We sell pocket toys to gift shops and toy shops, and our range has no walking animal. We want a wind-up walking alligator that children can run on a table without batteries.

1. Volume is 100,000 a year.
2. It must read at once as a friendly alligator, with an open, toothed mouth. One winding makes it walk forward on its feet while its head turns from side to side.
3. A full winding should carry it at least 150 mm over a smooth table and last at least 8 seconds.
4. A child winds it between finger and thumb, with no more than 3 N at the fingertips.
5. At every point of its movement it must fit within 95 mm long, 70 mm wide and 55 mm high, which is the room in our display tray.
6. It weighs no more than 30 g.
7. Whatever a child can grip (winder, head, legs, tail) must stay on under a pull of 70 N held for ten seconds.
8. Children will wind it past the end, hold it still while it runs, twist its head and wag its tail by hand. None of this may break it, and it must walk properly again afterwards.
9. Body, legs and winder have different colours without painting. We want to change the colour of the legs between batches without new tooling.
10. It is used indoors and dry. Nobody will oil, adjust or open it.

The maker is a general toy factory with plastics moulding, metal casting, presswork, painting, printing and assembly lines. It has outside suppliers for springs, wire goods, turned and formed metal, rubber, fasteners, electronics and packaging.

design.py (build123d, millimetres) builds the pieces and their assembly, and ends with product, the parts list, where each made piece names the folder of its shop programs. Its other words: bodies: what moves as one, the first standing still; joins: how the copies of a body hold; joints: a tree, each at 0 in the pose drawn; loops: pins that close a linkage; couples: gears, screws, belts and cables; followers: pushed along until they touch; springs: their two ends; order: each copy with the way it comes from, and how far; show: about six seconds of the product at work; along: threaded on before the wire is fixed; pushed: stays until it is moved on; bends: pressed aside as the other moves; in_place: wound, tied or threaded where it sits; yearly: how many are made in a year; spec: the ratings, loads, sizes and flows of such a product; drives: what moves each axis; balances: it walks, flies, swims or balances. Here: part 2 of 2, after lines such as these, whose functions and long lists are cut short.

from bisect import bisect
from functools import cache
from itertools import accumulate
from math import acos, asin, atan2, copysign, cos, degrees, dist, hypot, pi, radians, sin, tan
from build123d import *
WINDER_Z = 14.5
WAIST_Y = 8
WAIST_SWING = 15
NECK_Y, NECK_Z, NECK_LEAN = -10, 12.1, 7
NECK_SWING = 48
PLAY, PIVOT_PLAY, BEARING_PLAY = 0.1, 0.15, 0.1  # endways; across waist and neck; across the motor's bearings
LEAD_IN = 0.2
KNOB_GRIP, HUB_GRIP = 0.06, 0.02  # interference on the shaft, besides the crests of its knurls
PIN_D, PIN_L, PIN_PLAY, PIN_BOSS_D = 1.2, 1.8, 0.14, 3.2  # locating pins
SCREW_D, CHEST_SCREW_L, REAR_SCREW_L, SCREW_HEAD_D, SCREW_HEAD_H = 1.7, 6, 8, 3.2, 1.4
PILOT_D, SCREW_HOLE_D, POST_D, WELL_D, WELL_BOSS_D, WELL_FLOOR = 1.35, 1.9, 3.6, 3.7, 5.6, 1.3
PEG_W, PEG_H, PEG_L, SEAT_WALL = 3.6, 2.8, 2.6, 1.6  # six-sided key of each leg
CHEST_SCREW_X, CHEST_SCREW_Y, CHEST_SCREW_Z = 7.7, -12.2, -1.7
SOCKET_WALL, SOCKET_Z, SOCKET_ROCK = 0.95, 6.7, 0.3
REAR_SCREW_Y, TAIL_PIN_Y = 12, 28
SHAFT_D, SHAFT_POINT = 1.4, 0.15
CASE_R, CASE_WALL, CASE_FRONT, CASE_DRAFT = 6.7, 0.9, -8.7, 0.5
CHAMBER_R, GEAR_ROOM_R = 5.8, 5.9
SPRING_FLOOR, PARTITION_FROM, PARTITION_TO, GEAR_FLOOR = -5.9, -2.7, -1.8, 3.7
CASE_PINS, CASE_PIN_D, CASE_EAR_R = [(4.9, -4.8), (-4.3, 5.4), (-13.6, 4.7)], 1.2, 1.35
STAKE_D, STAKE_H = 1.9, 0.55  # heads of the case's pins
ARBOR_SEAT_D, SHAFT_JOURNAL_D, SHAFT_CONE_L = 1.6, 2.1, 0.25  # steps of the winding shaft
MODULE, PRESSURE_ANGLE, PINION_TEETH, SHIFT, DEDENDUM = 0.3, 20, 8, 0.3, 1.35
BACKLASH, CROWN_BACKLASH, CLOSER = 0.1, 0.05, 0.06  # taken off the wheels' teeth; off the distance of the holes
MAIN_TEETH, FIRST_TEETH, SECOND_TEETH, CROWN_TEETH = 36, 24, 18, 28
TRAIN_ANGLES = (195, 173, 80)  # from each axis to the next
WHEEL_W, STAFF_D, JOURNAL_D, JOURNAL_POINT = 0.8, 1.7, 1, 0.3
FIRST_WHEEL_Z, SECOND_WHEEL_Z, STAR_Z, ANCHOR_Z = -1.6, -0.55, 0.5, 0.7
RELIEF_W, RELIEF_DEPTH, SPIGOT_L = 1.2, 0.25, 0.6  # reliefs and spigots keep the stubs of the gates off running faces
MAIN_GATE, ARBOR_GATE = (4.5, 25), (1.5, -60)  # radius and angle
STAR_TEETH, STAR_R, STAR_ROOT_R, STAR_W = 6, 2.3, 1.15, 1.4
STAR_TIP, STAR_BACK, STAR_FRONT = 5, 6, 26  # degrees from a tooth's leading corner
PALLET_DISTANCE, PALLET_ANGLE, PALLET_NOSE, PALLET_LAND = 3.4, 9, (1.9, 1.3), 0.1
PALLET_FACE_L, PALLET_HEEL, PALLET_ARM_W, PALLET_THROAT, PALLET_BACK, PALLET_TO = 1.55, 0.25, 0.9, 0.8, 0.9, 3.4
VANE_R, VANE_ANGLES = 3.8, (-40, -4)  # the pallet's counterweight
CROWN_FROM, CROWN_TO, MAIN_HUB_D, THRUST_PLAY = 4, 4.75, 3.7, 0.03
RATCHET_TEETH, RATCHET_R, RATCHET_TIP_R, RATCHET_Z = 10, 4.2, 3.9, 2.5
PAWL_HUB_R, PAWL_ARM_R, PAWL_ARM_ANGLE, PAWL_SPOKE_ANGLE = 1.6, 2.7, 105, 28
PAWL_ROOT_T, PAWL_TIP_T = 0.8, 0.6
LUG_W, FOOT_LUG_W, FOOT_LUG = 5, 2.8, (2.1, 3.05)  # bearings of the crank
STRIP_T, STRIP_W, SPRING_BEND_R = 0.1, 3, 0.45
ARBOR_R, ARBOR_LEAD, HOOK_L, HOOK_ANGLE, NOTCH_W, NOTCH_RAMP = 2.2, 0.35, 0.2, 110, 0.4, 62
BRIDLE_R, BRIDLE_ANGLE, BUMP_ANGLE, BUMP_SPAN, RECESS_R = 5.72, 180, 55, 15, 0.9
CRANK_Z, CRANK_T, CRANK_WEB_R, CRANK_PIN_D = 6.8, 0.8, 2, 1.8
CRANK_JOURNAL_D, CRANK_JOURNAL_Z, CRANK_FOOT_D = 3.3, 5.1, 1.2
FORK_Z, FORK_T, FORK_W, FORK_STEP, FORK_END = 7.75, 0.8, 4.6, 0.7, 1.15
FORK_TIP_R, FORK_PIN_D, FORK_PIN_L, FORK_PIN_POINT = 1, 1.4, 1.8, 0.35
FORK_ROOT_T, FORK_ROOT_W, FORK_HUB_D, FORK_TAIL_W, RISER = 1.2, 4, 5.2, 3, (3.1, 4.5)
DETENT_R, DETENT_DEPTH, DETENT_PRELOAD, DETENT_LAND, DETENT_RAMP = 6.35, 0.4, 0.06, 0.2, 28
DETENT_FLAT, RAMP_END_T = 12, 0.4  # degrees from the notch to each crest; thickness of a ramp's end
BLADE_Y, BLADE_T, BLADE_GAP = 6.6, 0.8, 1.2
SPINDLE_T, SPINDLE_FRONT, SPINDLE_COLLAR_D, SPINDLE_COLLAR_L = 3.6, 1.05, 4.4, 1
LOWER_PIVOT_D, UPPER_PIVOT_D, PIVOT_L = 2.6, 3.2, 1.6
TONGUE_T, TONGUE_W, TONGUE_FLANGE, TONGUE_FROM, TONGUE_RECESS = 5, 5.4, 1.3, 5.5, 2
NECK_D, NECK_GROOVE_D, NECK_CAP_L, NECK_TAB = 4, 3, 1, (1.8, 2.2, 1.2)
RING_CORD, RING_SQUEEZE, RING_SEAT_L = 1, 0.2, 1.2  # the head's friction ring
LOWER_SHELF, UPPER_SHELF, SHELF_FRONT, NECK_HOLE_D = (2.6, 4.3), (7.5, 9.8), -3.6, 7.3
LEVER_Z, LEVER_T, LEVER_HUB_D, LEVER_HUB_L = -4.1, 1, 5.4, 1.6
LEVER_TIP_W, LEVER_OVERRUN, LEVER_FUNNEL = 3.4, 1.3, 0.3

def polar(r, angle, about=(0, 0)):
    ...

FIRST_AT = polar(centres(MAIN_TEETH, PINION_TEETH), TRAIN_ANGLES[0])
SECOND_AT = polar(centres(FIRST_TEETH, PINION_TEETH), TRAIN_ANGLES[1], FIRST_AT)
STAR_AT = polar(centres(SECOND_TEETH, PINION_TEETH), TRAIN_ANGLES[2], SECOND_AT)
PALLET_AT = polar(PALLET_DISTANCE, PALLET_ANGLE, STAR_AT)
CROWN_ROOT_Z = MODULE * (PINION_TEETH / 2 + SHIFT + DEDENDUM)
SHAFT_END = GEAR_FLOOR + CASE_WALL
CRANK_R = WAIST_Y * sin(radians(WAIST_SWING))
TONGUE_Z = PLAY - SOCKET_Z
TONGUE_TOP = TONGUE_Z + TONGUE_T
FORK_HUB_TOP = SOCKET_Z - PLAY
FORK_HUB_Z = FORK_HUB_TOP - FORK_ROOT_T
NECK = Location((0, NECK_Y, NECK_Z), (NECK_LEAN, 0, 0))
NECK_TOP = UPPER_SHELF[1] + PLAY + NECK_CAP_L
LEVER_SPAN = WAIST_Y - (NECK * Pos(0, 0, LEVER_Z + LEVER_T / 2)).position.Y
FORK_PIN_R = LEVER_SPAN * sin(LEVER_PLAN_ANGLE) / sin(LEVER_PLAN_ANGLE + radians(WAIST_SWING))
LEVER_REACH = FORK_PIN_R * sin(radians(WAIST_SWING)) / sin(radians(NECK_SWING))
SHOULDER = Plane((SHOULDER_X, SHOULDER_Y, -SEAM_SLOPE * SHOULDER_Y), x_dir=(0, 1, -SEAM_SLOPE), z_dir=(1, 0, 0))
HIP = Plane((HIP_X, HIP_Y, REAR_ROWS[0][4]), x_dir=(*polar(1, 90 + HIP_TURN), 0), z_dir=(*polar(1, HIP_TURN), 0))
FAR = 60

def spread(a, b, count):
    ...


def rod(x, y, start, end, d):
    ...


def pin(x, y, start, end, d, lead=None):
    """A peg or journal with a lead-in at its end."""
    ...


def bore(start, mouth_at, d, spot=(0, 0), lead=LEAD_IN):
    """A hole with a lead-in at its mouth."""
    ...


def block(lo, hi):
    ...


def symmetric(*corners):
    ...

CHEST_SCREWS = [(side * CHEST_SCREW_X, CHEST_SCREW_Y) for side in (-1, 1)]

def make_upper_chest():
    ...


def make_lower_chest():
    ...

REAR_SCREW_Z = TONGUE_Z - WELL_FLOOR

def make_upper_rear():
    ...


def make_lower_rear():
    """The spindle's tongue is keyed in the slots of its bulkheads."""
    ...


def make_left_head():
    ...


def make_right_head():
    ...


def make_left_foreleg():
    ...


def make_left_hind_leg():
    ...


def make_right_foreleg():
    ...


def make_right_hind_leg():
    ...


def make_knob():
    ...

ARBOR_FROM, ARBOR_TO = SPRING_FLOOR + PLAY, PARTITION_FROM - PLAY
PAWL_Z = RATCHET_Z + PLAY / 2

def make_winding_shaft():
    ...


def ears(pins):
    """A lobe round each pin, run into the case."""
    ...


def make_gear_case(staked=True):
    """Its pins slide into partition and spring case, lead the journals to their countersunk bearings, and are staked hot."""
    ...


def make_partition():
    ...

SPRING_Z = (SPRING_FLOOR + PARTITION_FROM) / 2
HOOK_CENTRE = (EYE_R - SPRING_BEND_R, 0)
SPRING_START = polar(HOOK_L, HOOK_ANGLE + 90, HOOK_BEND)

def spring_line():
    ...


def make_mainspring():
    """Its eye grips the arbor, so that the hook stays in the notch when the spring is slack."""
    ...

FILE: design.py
def make_spring_case():
    """At full wind the spring's bump pulls out of the recess and slips round."""
    crest = spring_line()[-3] @ 0.5
    with BuildPart() as part:
        with BuildSketch(Plane.XY.offset(PARTITION_FROM)):
            Circle(CASE_R)
            add(ears(CASE_PINS[:2]))
        extrude(amount=SPRING_FLOOR - CASE_WALL - PARTITION_FROM, taper=CASE_DRAFT)
        add(bore(SPRING_FLOOR, PARTITION_FROM, 2 * CHAMBER_R), mode=Mode.SUBTRACT)
        add(rod(*tuple(crest.normalized() * (crest.length + STRIP_T / 2 - RECESS_R))[:2], PARTITION_FROM, SPRING_FLOOR, 2 * RECESS_R), mode=Mode.SUBTRACT)
        add([bore(SPRING_FLOOR - CASE_WALL, PARTITION_FROM, CASE_PIN_D + BEARING_PLAY, spot, PLAY) for spot in CASE_PINS[:2]], mode=Mode.SUBTRACT)
        with BuildSketch(Plane.XY.offset(SPRING_FLOOR - CASE_WALL)):
            with Locations(*(Vector(spot) + Vector(spot).normalized() / 2 for spot in CASE_PINS[:2])):
                Circle(STAKE_D / 2 + 0.65)
        extrude(amount=STAKE_H, mode=Mode.SUBTRACT)
        add(bore(SPRING_FLOOR - CASE_WALL, SPRING_FLOOR, SHAFT_D + BEARING_PLAY), mode=Mode.SUBTRACT)
    return part.part


def relief(gate, face):
    """The recess across a running face, in which the gate is broken off."""
    r, angle = gate
    return Rot(0, 0, angle) * block((r - RELIEF_W, -RELIEF_W / 2, face - RELIEF_DEPTH), (r + RELIEF_W, RELIEF_W / 2, face))


def make_arbor():
    """Its cone opens the spring's eye. The notch is undercut where it pulls; turned backward, its ramp lifts the hook, which drops in again."""
    nose = SPRING_BEND_R - STRIP_T / 2
    flank = polar(nose, HOOK_ANGLE, HOOK_CENTRE)
    floor = polar(HOOK_L + PLAY / 2, HOOK_ANGLE + 90, flank)
    with BuildPart() as part:
        add(pin(0, 0, ARBOR_TO, ARBOR_FROM, 2 * ARBOR_R, ARBOR_LEAD))
        with BuildSketch(Plane.XY.offset(ARBOR_FROM)):
            with BuildLine():
                RadiusArc(flank, (ARBOR_R, 0), nose)
                Polyline((ARBOR_R, 0), (2 * ARBOR_R, 0), (2 * ARBOR_R, 2 * ARBOR_R), polar(ARBOR_R + PLAY, NOTCH_RAMP), polar(NOTCH_W, HOOK_ANGLE - 20, floor), floor, flank)
            make_face()
        extrude(amount=ARBOR_TO - ARBOR_FROM, dir=UP, mode=Mode.SUBTRACT)
        add([rod(0, 0, ARBOR_FROM, ARBOR_TO, ARBOR_SEAT_D - HUB_GRIP), relief(ARBOR_GATE, ARBOR_TO)], mode=Mode.SUBTRACT)
    return part.part


# ---------------------------------------------------------------- clutch, gears and escapement; all run in silicone grease
def half_tooth(count, shift, r):
    """Half the angle, in radians, that an involute tooth takes up at radius r."""
    pressure = radians(PRESSURE_ANGLE)
    there = acos(min(MODULE * count / 2 * cos(pressure) / r, 1))
    return (pi / 2 + 2 * shift * tan(pressure)) / count + tan(pressure) - pressure - tan(there) + there


def gear(count, z, turn=0):
    """The outline of involute teeth, radial below the base circle; pinions are shifted out and wheels in."""
    shift, backlash = (SHIFT, 0) if count == PINION_TEETH else (-SHIFT, BACKLASH)
    pitch_r = MODULE * count / 2
    base_r, tip_r = pitch_r * cos(radians(PRESSURE_ANGLE)), pitch_r + MODULE * (1 + shift)
    radii = [pitch_r - MODULE * (DEDENDUM - shift), *spread(base_r, tip_r, 3)]
    halves = [degrees(half_tooth(count, shift, r) - backlash / (2 * pitch_r)) for r in radii]
    edges = []
    for k in range(count):
        rising, falling, following = ([polar(r, turn + 360 * n / count + side * half) for r, half in zip(radii, halves)] for n, side in ((k, -1), (k, 1), (k + 1, -1)))
        edges += [Edge.make_line(*flank[:2]) for flank in (rising, falling)] + [Edge.make_three_point_arc(*flank[1:]) for flank in (rising, falling)]
        edges += [Edge.make_line(rising[3], falling[3]), Edge.make_line(falling[0], following[0])]
    return Face(Wire(edges)).moved(Pos(0, 0, z))


def crown_section(r):
    """A crown tooth at radius r: the rack that rolls with the pinion there."""
    rolling_r = r * PINION_TEETH / CROWN_TEETH
    flank = tan(acos(MODULE * PINION_TEETH / 2 * cos(radians(PRESSURE_ANGLE)) / rolling_r))
    half = rolling_r * (pi / PINION_TEETH - half_tooth(PINION_TEETH, SHIFT, rolling_r)) - CROWN_BACKLASH / 2
    corners = [(half + (z - rolling_r) * flank, z) for z in (CROWN_ROOT_Z, CROWN_ROOT_Z - MODULE * (DEDENDUM + 1))]
    return Wire.make_polygon([(x, r, z) for x, z in symmetric(*corners)])


def facing(angle, count):
    """The turn at which a gear shows a gap toward angle."""
    return angle + 180 / count


STAFF_FROM, STAFF_TO = PARTITION_TO + PLAY, GEAR_FLOOR - PLAY
UP = (0, 0, 1)


def staff():
    """The spindle that is moulded with each small wheel; its point finds the bearing as the gear case comes down."""
    return [rod(0, 0, STAFF_FROM, STAFF_TO, STAFF_D), pin(0, 0, STAFF_FROM, PARTITION_FROM + PLAY, JOURNAL_D), pin(0, 0, STAFF_TO, SHAFT_END + LEAD_IN, JOURNAL_D, JOURNAL_POINT)]


def spigot(face, way):
    """A journal's tapered end, which takes the gate outside the case's face."""
    return Solid.make_cone(JOURNAL_D / 2, JOURNAL_D / 2 - LEAD_IN, SPIGOT_L, Plane((0, 0, face), z_dir=(0, 0, way))).fuse(rod(0, 0, face, face - way * CASE_WALL, JOURNAL_D))


def make_main_gear():
    """The thrust of its crown holds its rim on the floor of the gear case."""
    rim, step = GEAR_FLOOR - THRUST_PLAY, 360 / RATCHET_TEETH
    with BuildPart() as part:
        extrude(gear(MAIN_TEETH, CROWN_ROOT_Z, TRAIN_ANGLES[0]), rim - CROWN_ROOT_Z, dir=UP)
        add(rod(0, 0, STAFF_FROM, CROWN_ROOT_Z, MAIN_HUB_D))
        with PolarLocations(0, CROWN_TEETH):
            add(Solid.make_loft([crown_section(CROWN_FROM), crown_section(CROWN_TO)], ruled=True))
        with BuildSketch(Plane.XY.offset(RATCHET_Z)):
            corners = ((RATCHET_TIP_R, 0), (RATCHET_R, 0), (RATCHET_R, step / 6), ((RATCHET_R + RATCHET_TIP_R) / 2, 0.55 * step), (RATCHET_TIP_R, step - 3))
            Polygon(*(polar(r, k * step + a) for k in range(RATCHET_TEETH) for r, a in corners), align=None)
        extrude(amount=rim - RATCHET_Z, mode=Mode.SUBTRACT)
        add([bore(RATCHET_Z, STAFF_FROM, SHAFT_JOURNAL_D + BEARING_PLAY), relief(MAIN_GATE, rim)], mode=Mode.SUBTRACT)
    return part.part


def make_pawl():
    """Its tapered arms push the ratchet as the spring runs down, and click over it at about 1.5 N mm in winding."""
    tip_r = RATCHET_R - PAWL_TIP_T / 2 - 0.02
    stations = list(zip(spread(PAWL_ARM_R, tip_r, 3), spread(PAWL_ARM_ANGLE, 0, 3), spread(PAWL_ROOT_T, PAWL_TIP_T, 3)))
    heel = PAWL_ARM_ANGLE + PAWL_SPOKE_ANGLE
    with BuildPart() as part:
        with BuildSketch(Plane.XY.offset(PAWL_Z)) as arms:
            Circle(PAWL_HUB_R)
            for turn in (0, 180):
                with BuildLine():
                    outer, inner = ([polar(r + side * t / 2, turn + a) for r, a, t in stations] for side in (1, -1))
                    ThreePointArc(outer)
                    ThreePointArc(inner)
                    Line(outer[2], inner[2])
                    Polyline(outer[0], polar(PAWL_ARM_R, turn + heel), polar(PAWL_HUB_R - 0.2, turn + heel + 15), polar(PAWL_HUB_R - 0.2, turn + PAWL_ARM_ANGLE), inner[0])
                make_face()
            fillet([arms.vertices().sort_by_distance((*polar(PAWL_ARM_R - PAWL_ROOT_T / 2, turn + PAWL_ARM_ANGLE), 0))[0] for turn in (0, 180)], PAWL_ROOT_T / 2)
        extrude(amount=STAFF_TO - RELIEF_DEPTH - PAWL_Z)
        add(rod(0, 0, PAWL_Z, STAFF_TO, 2 * PAWL_HUB_R))
        add(rod(0, 0, PAWL_Z, STAFF_TO, SHAFT_D - HUB_GRIP), mode=Mode.SUBTRACT)
    return part.part


def make_first_gear():
    with BuildPart() as part:
        add([*staff(), spigot(SHAFT_END, 1)])
        extrude(gear(FIRST_TEETH, FIRST_WHEEL_Z, TRAIN_ANGLES[1]), WHEEL_W, dir=UP)
        extrude(gear(PINION_TEETH, FIRST_WHEEL_Z, facing(TRAIN_ANGLES[0] + 180, PINION_TEETH)), STAFF_TO - FIRST_WHEEL_Z, dir=UP)
    return part.part


def make_second_gear():
    with BuildPart() as part:
        add([*staff(), spigot(PARTITION_FROM, -1)])
        extrude(gear(SECOND_TEETH, SECOND_WHEEL_Z, TRAIN_ANGLES[2]), WHEEL_W, dir=UP)
        extrude(gear(PINION_TEETH, STAFF_FROM, facing(TRAIN_ANGLES[1] + 180, PINION_TEETH)), SECOND_WHEEL_Z - STAFF_FROM, dir=UP)
    return part.part


def make_escape_wheel():
    """The backs of its teeth are radial: turned backward it butts on the pallet, which holds the train still in winding."""
    with BuildPart() as part:
        add([*staff(), spigot(PARTITION_FROM, -1)])
        extrude(gear(PINION_TEETH, SECOND_WHEEL_Z - PLAY, facing(TRAIN_ANGLES[2] + 180, PINION_TEETH)), STAR_Z - SECOND_WHEEL_Z + PLAY, dir=UP)
        with BuildSketch(Plane.XY.offset(STAR_Z)):
            Circle(STAR_ROOT_R)
            corners = ((STAR_ROOT_R, -STAR_BACK), (STAR_R, -STAR_TIP), (STAR_R, 0), (STAR_ROOT_R, STAR_FRONT))
            Polygon(*(polar(r, PALLET_ANGLE + 360 * k / STAR_TEETH + a) for k in range(STAR_TEETH) for r, a in corners), align=None)
        extrude(amount=STAR_W)
    return part.part


def anchor_outline():
    """Seen with the star toward -x. The tips of the teeth slide on two faces at 45 degrees: along y where they enter, along x where they leave."""
    reach, half = PALLET_NOSE
    low, high = -half - PALLET_FACE_L, half + PALLET_ARM_W
    entry = [(-PALLET_THROAT, -half), (PALLET_ARM_W - reach - PALLET_LAND, low + PALLET_ARM_W), (PALLET_LAND - reach, -half), (-reach, -half), (-reach, low + PALLET_HEEL), (PALLET_HEEL - reach, low), (-0.5, low)]
    leaving = [(-0.5, high), (PALLET_ARM_W - reach, high), (-reach, half + PALLET_LAND), (-reach, half), (-PALLET_THROAT, half)]
    return [*entry, (PALLET_BACK, -PALLET_BACK), (PALLET_BACK, PALLET_BACK), *leaving]


def make_pallet():
    """The star throws it from one face to the other, and its inertia holds the speed down; the vane adds to the inertia."""
    with BuildPart() as part:
        add(staff())
        with BuildSketch(Plane.XY.offset(ANCHOR_Z).rotated((0, 0, PALLET_ANGLE))):
            Polygon(*anchor_outline(), align=None)
        extrude(amount=PALLET_TO - ANCHOR_Z)
        with BuildSketch(Plane.XY.offset(SECOND_WHEEL_Z)):
            with BuildLine():
                arc = CenterArc((0, 0), VANE_R, VANE_ANGLES[0], VANE_ANGLES[1] - VANE_ANGLES[0])
                Polyline(arc @ 1, polar(STAFF_D / 3, VANE_ANGLES[1] + 90), polar(STAFF_D / 3, VANE_ANGLES[0] - 90), arc @ 0)
            make_face()
        extrude(amount=ANCHOR_Z - SECOND_WHEEL_Z)
    return part.part


# ---------------------------------------------------------------- waist and neck drive
def make_crank():
    """Foot, pinion, journal, web and pin are one moulding, which drops through its upper bearing; the fork keeps it in."""
    teeth_from, r = FOOT_LUG[1] + PLAY / 2, CRANK_JOURNAL_D / 2
    with BuildPart() as part:
        extrude(gear(PINION_TEETH, teeth_from, facing(-WAIST_SWING, PINION_TEETH)), CRANK_JOURNAL_Z - teeth_from, dir=UP)
        add(pin(0, 0, CRANK_Z, teeth_from, CRANK_JOURNAL_D, r - STAFF_D / 2 - PLAY), mode=Mode.INTERSECT)
        add([pin(0, 0, teeth_from, FOOT_LUG[0] + PLAY, CRANK_FOOT_D), pin(0, 0, CRANK_Z, CRANK_JOURNAL_Z - PLAY, CRANK_JOURNAL_D, PLAY)])
        with BuildSketch(Plane.XY.offset(CRANK_Z)):
            Circle(CRANK_WEB_R)
            SlotCenterPoint((CRANK_R / 2, 0), (CRANK_R, 0), CRANK_PIN_D + PLAY)
        extrude(amount=CRANK_T)
        add(pin(CRANK_R, 0, CRANK_Z, FORK_Z + FORK_T + PLAY, CRANK_PIN_D, LEAD_IN))
    return part.part


def detent(tip, back):
    """The outline of the blade's nose, or of its notch: a right-angled wedge from y = tip to y = back."""
    return symmetric((DETENT_LAND / 2, tip), (DETENT_LAND / 2 + back - tip, back))


def screw_seat():
    """The hole in the tongue, and the recess that takes the upper rear's post."""
    return rod(0, REAR_SCREW_Y, TONGUE_Z, TONGUE_TOP, SCREW_HOLE_D).fuse(bore(TONGUE_TOP - TONGUE_RECESS, TONGUE_TOP, POST_D + PIN_PLAY, (0, REAR_SCREW_Y)))


def make_waist_spindle():
    """From the waist axis: a deep web between two pegs, the flanged tongue that carries the rear body, and the springy blade of the detent."""
    middle, shoulder, back = SPINDLE_T / 2 - SPINDLE_FRONT, FORK_HUB_Z - PLAY, BLADE_Y + BLADE_T
    blade = [(back, TONGUE_TOP), (back, SOCKET_Z), (BLADE_Y, SOCKET_Z), (BLADE_Y, TONGUE_TOP)]
    with BuildPart() as part:
        with BuildSketch(Plane.YZ) as web:
            Polygon((middle, TONGUE_Z), (REAR_SCREW_Y, TONGUE_Z), (REAR_SCREW_Y, TONGUE_TOP), *blade, (BLADE_Y - BLADE_GAP, TONGUE_TOP), (SPINDLE_T, shoulder), (middle, shoulder), align=None)
            fillet(web.vertices().filter_by_position(Axis.X, BLADE_Y - BLADE_GAP, back).filter_by_position(Axis.Y, TONGUE_Z, 0), BLADE_T / 2)
        extrude(amount=SPINDLE_T / 2, both=True)
        add([rod(0, middle, TONGUE_Z, shoulder, SPINDLE_T), rod(0, 0, shoulder - SPINDLE_COLLAR_L, shoulder, SPINDLE_COLLAR_D)])
        add([pin(0, 0, TONGUE_Z, PLAY - SOCKET_Z - PIVOT_L, LOWER_PIVOT_D), pin(0, 0, shoulder, SOCKET_Z + PIVOT_L - PLAY, UPPER_PIVOT_D)])
        add([block((-TONGUE_W / 2, TONGUE_FROM, z), (TONGUE_W / 2, REAR_SCREW_Y, z + TONGUE_FLANGE)) for z in (TONGUE_Z, TONGUE_TOP - TONGUE_FLANGE)])
        add(rod(0, REAR_SCREW_Y, TONGUE_Z, TONGUE_TOP, TONGUE_W))
        add(screw_seat(), mode=Mode.SUBTRACT)
        tip = DETENT_R - DETENT_DEPTH - DETENT_PRELOAD
        for z, lead in ((shoulder, 0), (FORK_HUB_TOP - LEAD_IN, 0), (SOCKET_Z, LEAD_IN + PLAY)):
            with BuildSketch(Plane.XY.offset(z)):
                Polygon(*detent(tip + lead, BLADE_Y + PLAY), align=None)
        loft(ruled=True)
    return part.part


def make_waist_fork():
    """It rides on the spindle's upper peg, with the crank's slot and the neck's pin ahead. The greased notch in its tail drives the blade's nose,
    and lets go at about 9 N mm when the waist is forced. The next strokes bring the nose back up a ramp onto a flat, which is wider than the waist's play and leads it into the notch."""
    near, far, (riser_back, riser) = WAIST_Y - CRANK_R, WAIST_Y + CRANK_R, RISER
    step, tip_z, end = far + FORK_END, FORK_Z - FORK_STEP, FAR / 3
    underside = [(end, FORK_HUB_Z), (-riser_back, FORK_HUB_Z), (-riser, FORK_HUB_TOP - 0.2), (-riser, FORK_Z), (-step, FORK_Z), (-step, tip_z), (-end, tip_z)]
    top = [(-end, tip_z + FORK_T), (-step - 1.3, tip_z + FORK_T), (0.2 - step, FORK_Z + FORK_T), (-riser_back, FORK_Z + FORK_T), (-riser_back, FORK_HUB_TOP), (end, FORK_HUB_TOP)]
    ramp = [polar(DETENT_R - (DETENT_DEPTH + PLAY) * t**1.5, 90 - a) for t, a in zip(spread(1, 0, 6), spread(DETENT_RAMP, DETENT_FLAT, 6))]
    floor, mouth, *_ = detent(DETENT_R - DETENT_DEPTH, ramp[-1][1])
    wing_x, wing_y = ramp[0][0], ramp[0][1] - RAMP_END_T
    with BuildPart() as part:
        with BuildSketch(Plane.YZ):
            Polygon(*underside, *top, align=None)
        extrude(amount=FAR / 4, both=True)
        with BuildSketch():
            arm = [(FORK_TIP_R, -FORK_PIN_R), (FORK_W / 2, -far), (FORK_W / 2, -near), (FORK_ROOT_W / 2, -riser), (FORK_ROOT_W / 2, 0)]
            Polygon(*symmetric(*arm, (FORK_TAIL_W / 2, 0), (FORK_TAIL_W / 2, wing_y), (wing_x, wing_y), *ramp, mouth, floor), align=None)
            Circle(FORK_HUB_D / 2)
            with Locations((0, -FORK_PIN_R)):
                Circle(FORK_TIP_R)
            with Locations((0, -WAIST_Y)):
                SlotCenterToCenter(2 * CRANK_R + PLAY, CRANK_PIN_D + PLAY, rotation=90, mode=Mode.SUBTRACT)
        extrude(amount=FAR / 4, mode=Mode.INTERSECT)
        add(bore(FORK_HUB_TOP, FORK_HUB_Z, UPPER_PIVOT_D + BEARING_PLAY, (0, -BEARING_PLAY / 2), PLAY), mode=Mode.SUBTRACT)
        add(pin(0, -FORK_PIN_R, tip_z + FORK_T, tip_z + FORK_T + FORK_PIN_L, FORK_PIN_D, FORK_PIN_POINT))
    return part.part

def make_neck_post():
    """Its hub lies under the chest's collar and its cap over the head's upper shelf. The fork's pin works in its lever, whose direction the tab shows."""
    hub_top, cap, tip = LEVER_Z + LEVER_HUB_L, NECK_TOP - NECK_CAP_L, LEVER_REACH + LEVER_OVERRUN
    steps = [(LEVER_HUB_D, LEVER_Z, hub_top), (NECK_D, hub_top, UPPER_SHELF[0]), (NECK_GROOVE_D, UPPER_SHELF[0], cap), (NECK_D, cap, NECK_TOP - 0.5)]
    with BuildPart() as part:
        with BuildSketch(Plane.XZ):
            Polygon((0, LEVER_Z), *((d / 2, z) for d, *ends in steps for z in ends), (NECK_GROOVE_D / 2, NECK_TOP), (0, NECK_TOP), align=None)
        revolve()
        with Locations((0, 0, NECK_TOP)):
            Box(*NECK_TAB, align=(Align.CENTER, Align.CENTER, Align.MIN))
        with BuildSketch(Plane.XY.offset(LEVER_Z)):
            Polygon(*symmetric((LEVER_HUB_D / 2 - 0.1, 0), (LEVER_TIP_W / 2, tip)), align=None)
        extrude(amount=LEVER_T)
        for z, lead in ((LEVER_Z, LEVER_FUNNEL), (LEVER_Z + LEVER_FUNNEL, 0), (hub_top, 0)):
            with BuildSketch(Plane.XY.offset(z)):
                with Locations((0, LEVER_SPAN - FORK_PIN_R + tip / 2)):
                    SlotCenterToCenter(tip, FORK_PIN_D + 2 * (PLAY + lead), rotation=90)
        loft(ruled=True, mode=Mode.SUBTRACT)
    return part.part


def make_friction_ring():
    """Squeezed between post and head with silicone grease, it turns the head, and slips at about 2 N mm when the head is forced."""
    with BuildPart() as part:
        Torus((NECK_GROOVE_D + RING_CORD) / 2, RING_CORD / 2)
    return part.part


def screw(length):
    with BuildPart() as part:
        with BuildSketch(Plane.XZ):
            r, head = SCREW_D / 2, SCREW_HEAD_D / 2
            Polygon((0, -length), (0.15, -length), (r, 0.8 * SCREW_D - length), (r, 0), (head, 0), (head, 0.8), (1.1, SCREW_HEAD_H), (0, SCREW_HEAD_H), align=None)
        revolve()
        with BuildSketch(Plane.XY.offset(SCREW_HEAD_H)):
            Rectangle(1.7, 0.4)
            Rectangle(0.4, 1.7)
        extrude(amount=-0.8, mode=Mode.SUBTRACT)
    return part.part


def make_chest_screw():
    return screw(CHEST_SCREW_L)


def make_rear_screw():
    return screw(REAR_SCREW_L)


CHEST = Pos(0, 0, WINDER_Z)
MOTOR = CHEST * Plane.YZ.location
WAIST = CHEST * Pos(0, WAIST_Y) * Rot(0, 0, WAIST_SWING)
HAUNCH = WAIST * Pos(0, 0, -WINDER_Z)
HEAD = CHEST * NECK * Rot(0, 0, -NECK_SWING)
CRANK = CHEST * Rot(0, 0, WAIST_SWING)

if __name__ == "__main__":
    chest_screw = make_chest_screw()
    assembly = Compound(children=[
        CHEST * make_lower_chest(),  # Lower chest-1
        CHEST * make_upper_chest(),  # Upper chest-1
        WAIST * make_lower_rear(),  # Lower rear-1
        WAIST * make_upper_rear(),  # Upper rear-1
        HEAD * make_left_head(),  # Left head-1
        HEAD * make_right_head(),  # Right head-1
        Location() * make_left_foreleg(),  # Left foreleg-1
        Location() * make_right_foreleg(),  # Right foreleg-1
        HAUNCH * make_left_hind_leg(),  # Left hind leg-1
        HAUNCH * make_right_hind_leg(),  # Right hind leg-1
        MOTOR * make_knob(),  # Knob-1
        MOTOR * make_winding_shaft(),  # Winding shaft-1
        MOTOR * make_gear_case(),  # Gear case-1
        MOTOR * make_partition(),  # Partition-1
        MOTOR * make_spring_case(),  # Spring case-1
        MOTOR * make_mainspring(),  # Mainspring-1
        MOTOR * make_arbor(),  # Arbor-1
        MOTOR * make_pawl(),  # Pawl-1
        MOTOR * make_main_gear(),  # Main gear-1
        MOTOR * Pos(FIRST_AT) * make_first_gear(),  # First gear-1
        MOTOR * Pos(SECOND_AT) * make_second_gear(),  # Second gear-1
        MOTOR * Pos(STAR_AT) * make_escape_wheel(),  # Escape wheel-1
        MOTOR * Pos(PALLET_AT) * make_pallet(),  # Pallet-1
        CRANK * make_crank(),  # Crank-1
        WAIST * make_waist_spindle(),  # Waist spindle-1
        WAIST * make_waist_fork(),  # Waist fork-1
        HEAD * make_neck_post(),  # Neck post-1
        HEAD * Pos(0, 0, UPPER_SHELF[0] + RING_SEAT_L / 2) * make_friction_ring(),  # Friction ring-1
        *[CHEST * Pos(x, y, CHEST_SCREW_Z) * Rot(180, 0, 0) * chest_screw for x, y in CHEST_SCREWS],  # Chest screw
        WAIST * Pos(0, REAR_SCREW_Y, REAR_SCREW_Z) * Rot(180, 0, 0) * make_rear_screw(),  # Rear screw-1
    ])


def at(place, *point):
    return [round(v, 4) for v in (place * Pos(*point)).position]


def way(place, *direction):
    return at(Location((0, 0, 0), place.orientation), *direction)


def made(material, finish, *names):
    return {name: {"folder": name.lower().replace(" ", "_"), "material": material, "finish": finish} for name in names}


def hinge(name, moves, place, spot=(0, 0), **more):
    return {"name": name, "type": "hinge", "on": "chest", "moves": moves, "at": at(place, *spot), "axis": way(place, 0, 0, 1), **more}


def put(names, direction, travel):
    return {"put": [name if name[0] == "@" or name[-1].isdigit() else name + "-1" for name in names.split(", ")], "from": direction, "travel": travel}


# As the neck leans, the fork's pin climbs a little in the lever's slot toward the middle of the stroke.
PIN_TRACK = Vector(0, LEVER_SPAN - FORK_PIN_R - LEVER_REACH, FORK_PIN_R * (1 - cos(radians(WAIST_SWING))) * sin(radians(NECK_LEAN))).normalized()
STEP_UP = MAIN_TEETH * FIRST_TEETH * SECOND_TEETH / PINION_TEETH**3
SHOW_WIND, PULL = 450, 70
LEFT, RIGHT, ABOVE, BELOW = [1, 0, 0], [-1, 0, 0], [0, 0, 1], [0, 0, -1]
pieces = {
    **made("ABS", "#7d9094 plastic", "Lower chest", "Upper chest", "Lower rear", "Upper rear", "Left head", "Right head"),
    **made("ABS", "#b43fd0 plastic", "Left foreleg", "Right foreleg", "Left hind leg", "Right hind leg"),
    **made("acetal (POM)", "#dc2f14 plastic", "Knob"),
    **made("bolt steel 23MnB4", "nickel", "Winding shaft"),
    **made("spring steel", "spring steel", "Mainspring"),
    **made("acetal (POM)", "white plastic", "Gear case", "Partition", "Spring case", "Arbor", "Main gear", "First gear", "Second gear"),
    **made("acetal (POM)", "white plastic", "Escape wheel", "Crank", "Waist spindle", "Waist fork", "Neck post"),
    **made("PA6", "white plastic", "Pawl"),
    **made("zinc", "zinc", "Pallet"),
    "Friction ring": {"bought": f"ORING {NECK_GROOVE_D}x{RING_CORD}"},
    "Chest screw": {"bought": f"TAPPING {SCREW_D}x{CHEST_SCREW_L}"},
    "Rear screw": {"bought": f"TAPPING {SCREW_D}x{REAR_SCREW_L}"},
}
pieces["Mainspring"]["flexible"] = pieces["Pawl"]["flexible"] = pieces["Gear case"]["set"] = True

product = {
    "name": "Wind-up walking alligator",
    "yearly": 100000,
    "pieces": pieces,
    "bodies": {
        # The mainspring's inner end turns with the winder, a forced waist leaves its detent and a forced head slips on its ring
        "chest": ["Lower chest-1", "Upper chest-1", "Left foreleg-1", "Right foreleg-1", "Gear case-1", "Partition-1", "Spring case-1", "Mainspring-1", "Chest screw-1", "Chest screw-2"],
        "winder": ["Winding shaft-1", "Knob-1", "Arbor-1", "Pawl-1"],
        "main gear": ["Main gear-1"],
        "first gear": ["First gear-1"],
        "second gear": ["Second gear-1"],
        "escape wheel": ["Escape wheel-1"],
        "pallet": ["Pallet-1"],
        "crank": ["Crank-1"],
        "rear": ["Waist spindle-1", "Waist fork-1", "Lower rear-1", "Upper rear-1", "Left hind leg-1", "Right hind leg-1", "Rear screw-1"],
        "head": ["Neck post-1", "Friction ring-1", "Left head-1", "Right head-1"],
    },
    "joins": [
        # The glue is solvent cement; the three hubs are pressed on knurls, each to a stop.
        ["Left head-1", "Right head-1", "glue"],
        ["Lower rear-1", "Upper rear-1", "glue"],
        *([f"{side} foreleg-1", f"{shell} chest-1", "glue"] for side in ("Left", "Right") for shell in ("Lower", "Upper")),
        *([f"{side} hind leg-1", f"{shell} rear-1", "glue"] for side in ("Left", "Right") for shell in ("Lower", "Upper")),
        *([hub, "Winding shaft-1", "press"] for hub in ("Knob-1", "Arbor-1", "Pawl-1")),
        *(["Gear case-1", half, "stake"] for half in ("Partition-1", "Spring case-1")),
        ["Friction ring-1", "Neck post-1", "press"],  # the closed head squeezes it by a fifth onto the post
    ],
    "joints": [
        hinge("main gear", "main gear", MOTOR),
        hinge("winder", "winder", MOTOR, on="main gear", holds_by=["Pawl-1", "Main gear-1"]),
        hinge("first gear", "first gear", MOTOR, FIRST_AT),
        hinge("second gear", "second gear", MOTOR, SECOND_AT),
        hinge("escape wheel", "escape wheel", MOTOR, STAR_AT),
        hinge("pallet", "pallet", MOTOR, PALLET_AT, range=[-19, 19]),
        hinge("crank", "crank", CHEST),
        # The waist also leans one degree each way in its oblong socket
        hinge("waist", "rear", WAIST, range=[-2 * WAIST_SWING, 0]),
        hinge("neck", "head", HEAD, range=[0, 2 * NECK_SWING]),
    ],
    "couples": [
        # The main gear drives the train; it is listed from the escape wheel, which only sets the speed
        {"follows": "second gear", "drive": "escape wheel", "ratio": -PINION_TEETH / SECOND_TEETH, "between": ["Second gear-1", "Escape wheel-1"]},
        {"follows": "first gear", "drive": "second gear", "ratio": -PINION_TEETH / FIRST_TEETH, "between": ["First gear-1", "Second gear-1"]},
        {"follows": "main gear", "drive": "first gear", "ratio": -PINION_TEETH / MAIN_TEETH, "between": ["Main gear-1", "First gear-1"]},
        {"follows": "crank", "drive": "main gear", "ratio": -CROWN_TEETH / PINION_TEETH, "between": ["Crank-1", "Main gear-1"]},
    ],
    "followers": [{"joint": "pallet", "between": ["Pallet-1", "Escape wheel-1"], "pushed": True}],
    "loops": [
        {"between": ["rear", "crank"], "type": "slot", "at": at(CRANK, CRANK_R, 0, FORK_Z + FORK_T / 2), "axis": ABOVE, "along": way(WAIST, 0, 1, 0)},
        {"between": ["head", "rear"], "type": "slot", "at": at(HEAD, 0, LEVER_REACH, LEVER_Z + LEVER_T / 2), "axis": way(HEAD, 0, 0, 1), "along": way(HEAD, *PIN_TRACK)},
    ],
    "springs": [{"copy": "Mainspring-1", "from": ["chest", at(MOTOR * Pos(0, 0, SPRING_Z), spring_line()[-3] @ 0.5)], "to": ["winder", at(MOTOR, *SPRING_START, SPRING_Z)]}],
    "bends": [["Pawl-1", "Main gear-1"]],
    # The drive is the mainspring, with its mean and its full torque; there is no controller
    "drives": [{"joint": "main gear", "by": ["Spring case-1", "Main gear-1"], "rated": 0.005, "peak": 0.008, "speed": 230}],
    "balances": True,
    "order": [
        {"group": "shaft", "steps": [{"put": ["Winding shaft-1"]}, put("Arbor", RIGHT, 25)]},
        # A winder coils the spring into its open case; the arbor then enters the eye with its notch turned to the hook.
        {"group": "motor", "steps": [
            {"put": ["Spring case-1"]}, {"put": ["Mainspring-1"], "in_place": "wound"}, put("@shaft", LEFT, 25), put("Partition", LEFT, 12),
            put("First gear", LEFT, 12), put("Second gear", LEFT, 12), put("Escape wheel", LEFT, 12), put("Pallet", LEFT, 12),
            put("Main gear", LEFT, 12), put("Pawl", LEFT, 6), put("Gear case", LEFT, 15), put("Knob", RIGHT, 10), put("Crank", ABOVE, 8),
        ]},
        {"group": "back", "steps": [{"put": ["Upper chest-1"]}, put("Neck post", way(HEAD, 0, 0, -1), 26), put("Friction ring", way(HEAD, 0, 0, 1), 6)]},
        {"put": ["Lower chest-1"]},
        put("@motor", ABOVE, 15),
        put("Waist spindle", ABOVE, 20),
        put("Waist fork", ABOVE, 6),
        # The neck post is held by its tab, with its lever over the fork's pin, while the chest is closed.
        put("@back", ABOVE, 20),
        put("Chest screw-1, Chest screw-2", BELOW, 16),
        put("Left head", way(HEAD, 1, 0, 0), 6),
        put("Right head", way(HEAD, -1, 0, 0), 6),
        put("Upper rear", ABOVE, 25),
        put("Lower rear", BELOW, 25),
        put("Rear screw", BELOW, 22),
        put("Left foreleg", LEFT, 6),
        put("Right foreleg", RIGHT, 6),
        put("Left hind leg", way(WAIST, *HIP.z_dir), 6),
        put("Right hind leg", way(WAIST, -HIP.z_dir.X, HIP.z_dir.Y, 0), 6),
    ],
    "show": [{"move": {"winder": SHOW_WIND}, "seconds": 1.5}, {"move": {"escape wheel": SHOW_WIND * STEP_UP}, "seconds": 4.5, "steady": True}],
    "spec": {
        "size": [76, None, 51],
        "grams": 21,
        "loads": [  # a toy's pull test, along the shaft, post or key that holds each part
            {"on": "Knob-1", "newtons": PULL, "way": RIGHT},
            {"on": "Left head-1", "newtons": PULL, "way": way(HEAD, 0, 0, 1), "at": at(HEAD, 0, 0, 2 * NECK_TOP)},
            {"on": "Left foreleg-1", "newtons": PULL, "way": LEFT, "at": at(CHEST * SHOULDER.location, 0, 0, PEG_L)},
            {"on": "Left hind leg-1", "newtons": PULL, "way": way(WAIST, *HIP.z_dir), "at": at(WAIST * HIP.location, 0, 0, PEG_L)},
        ],
    },
}
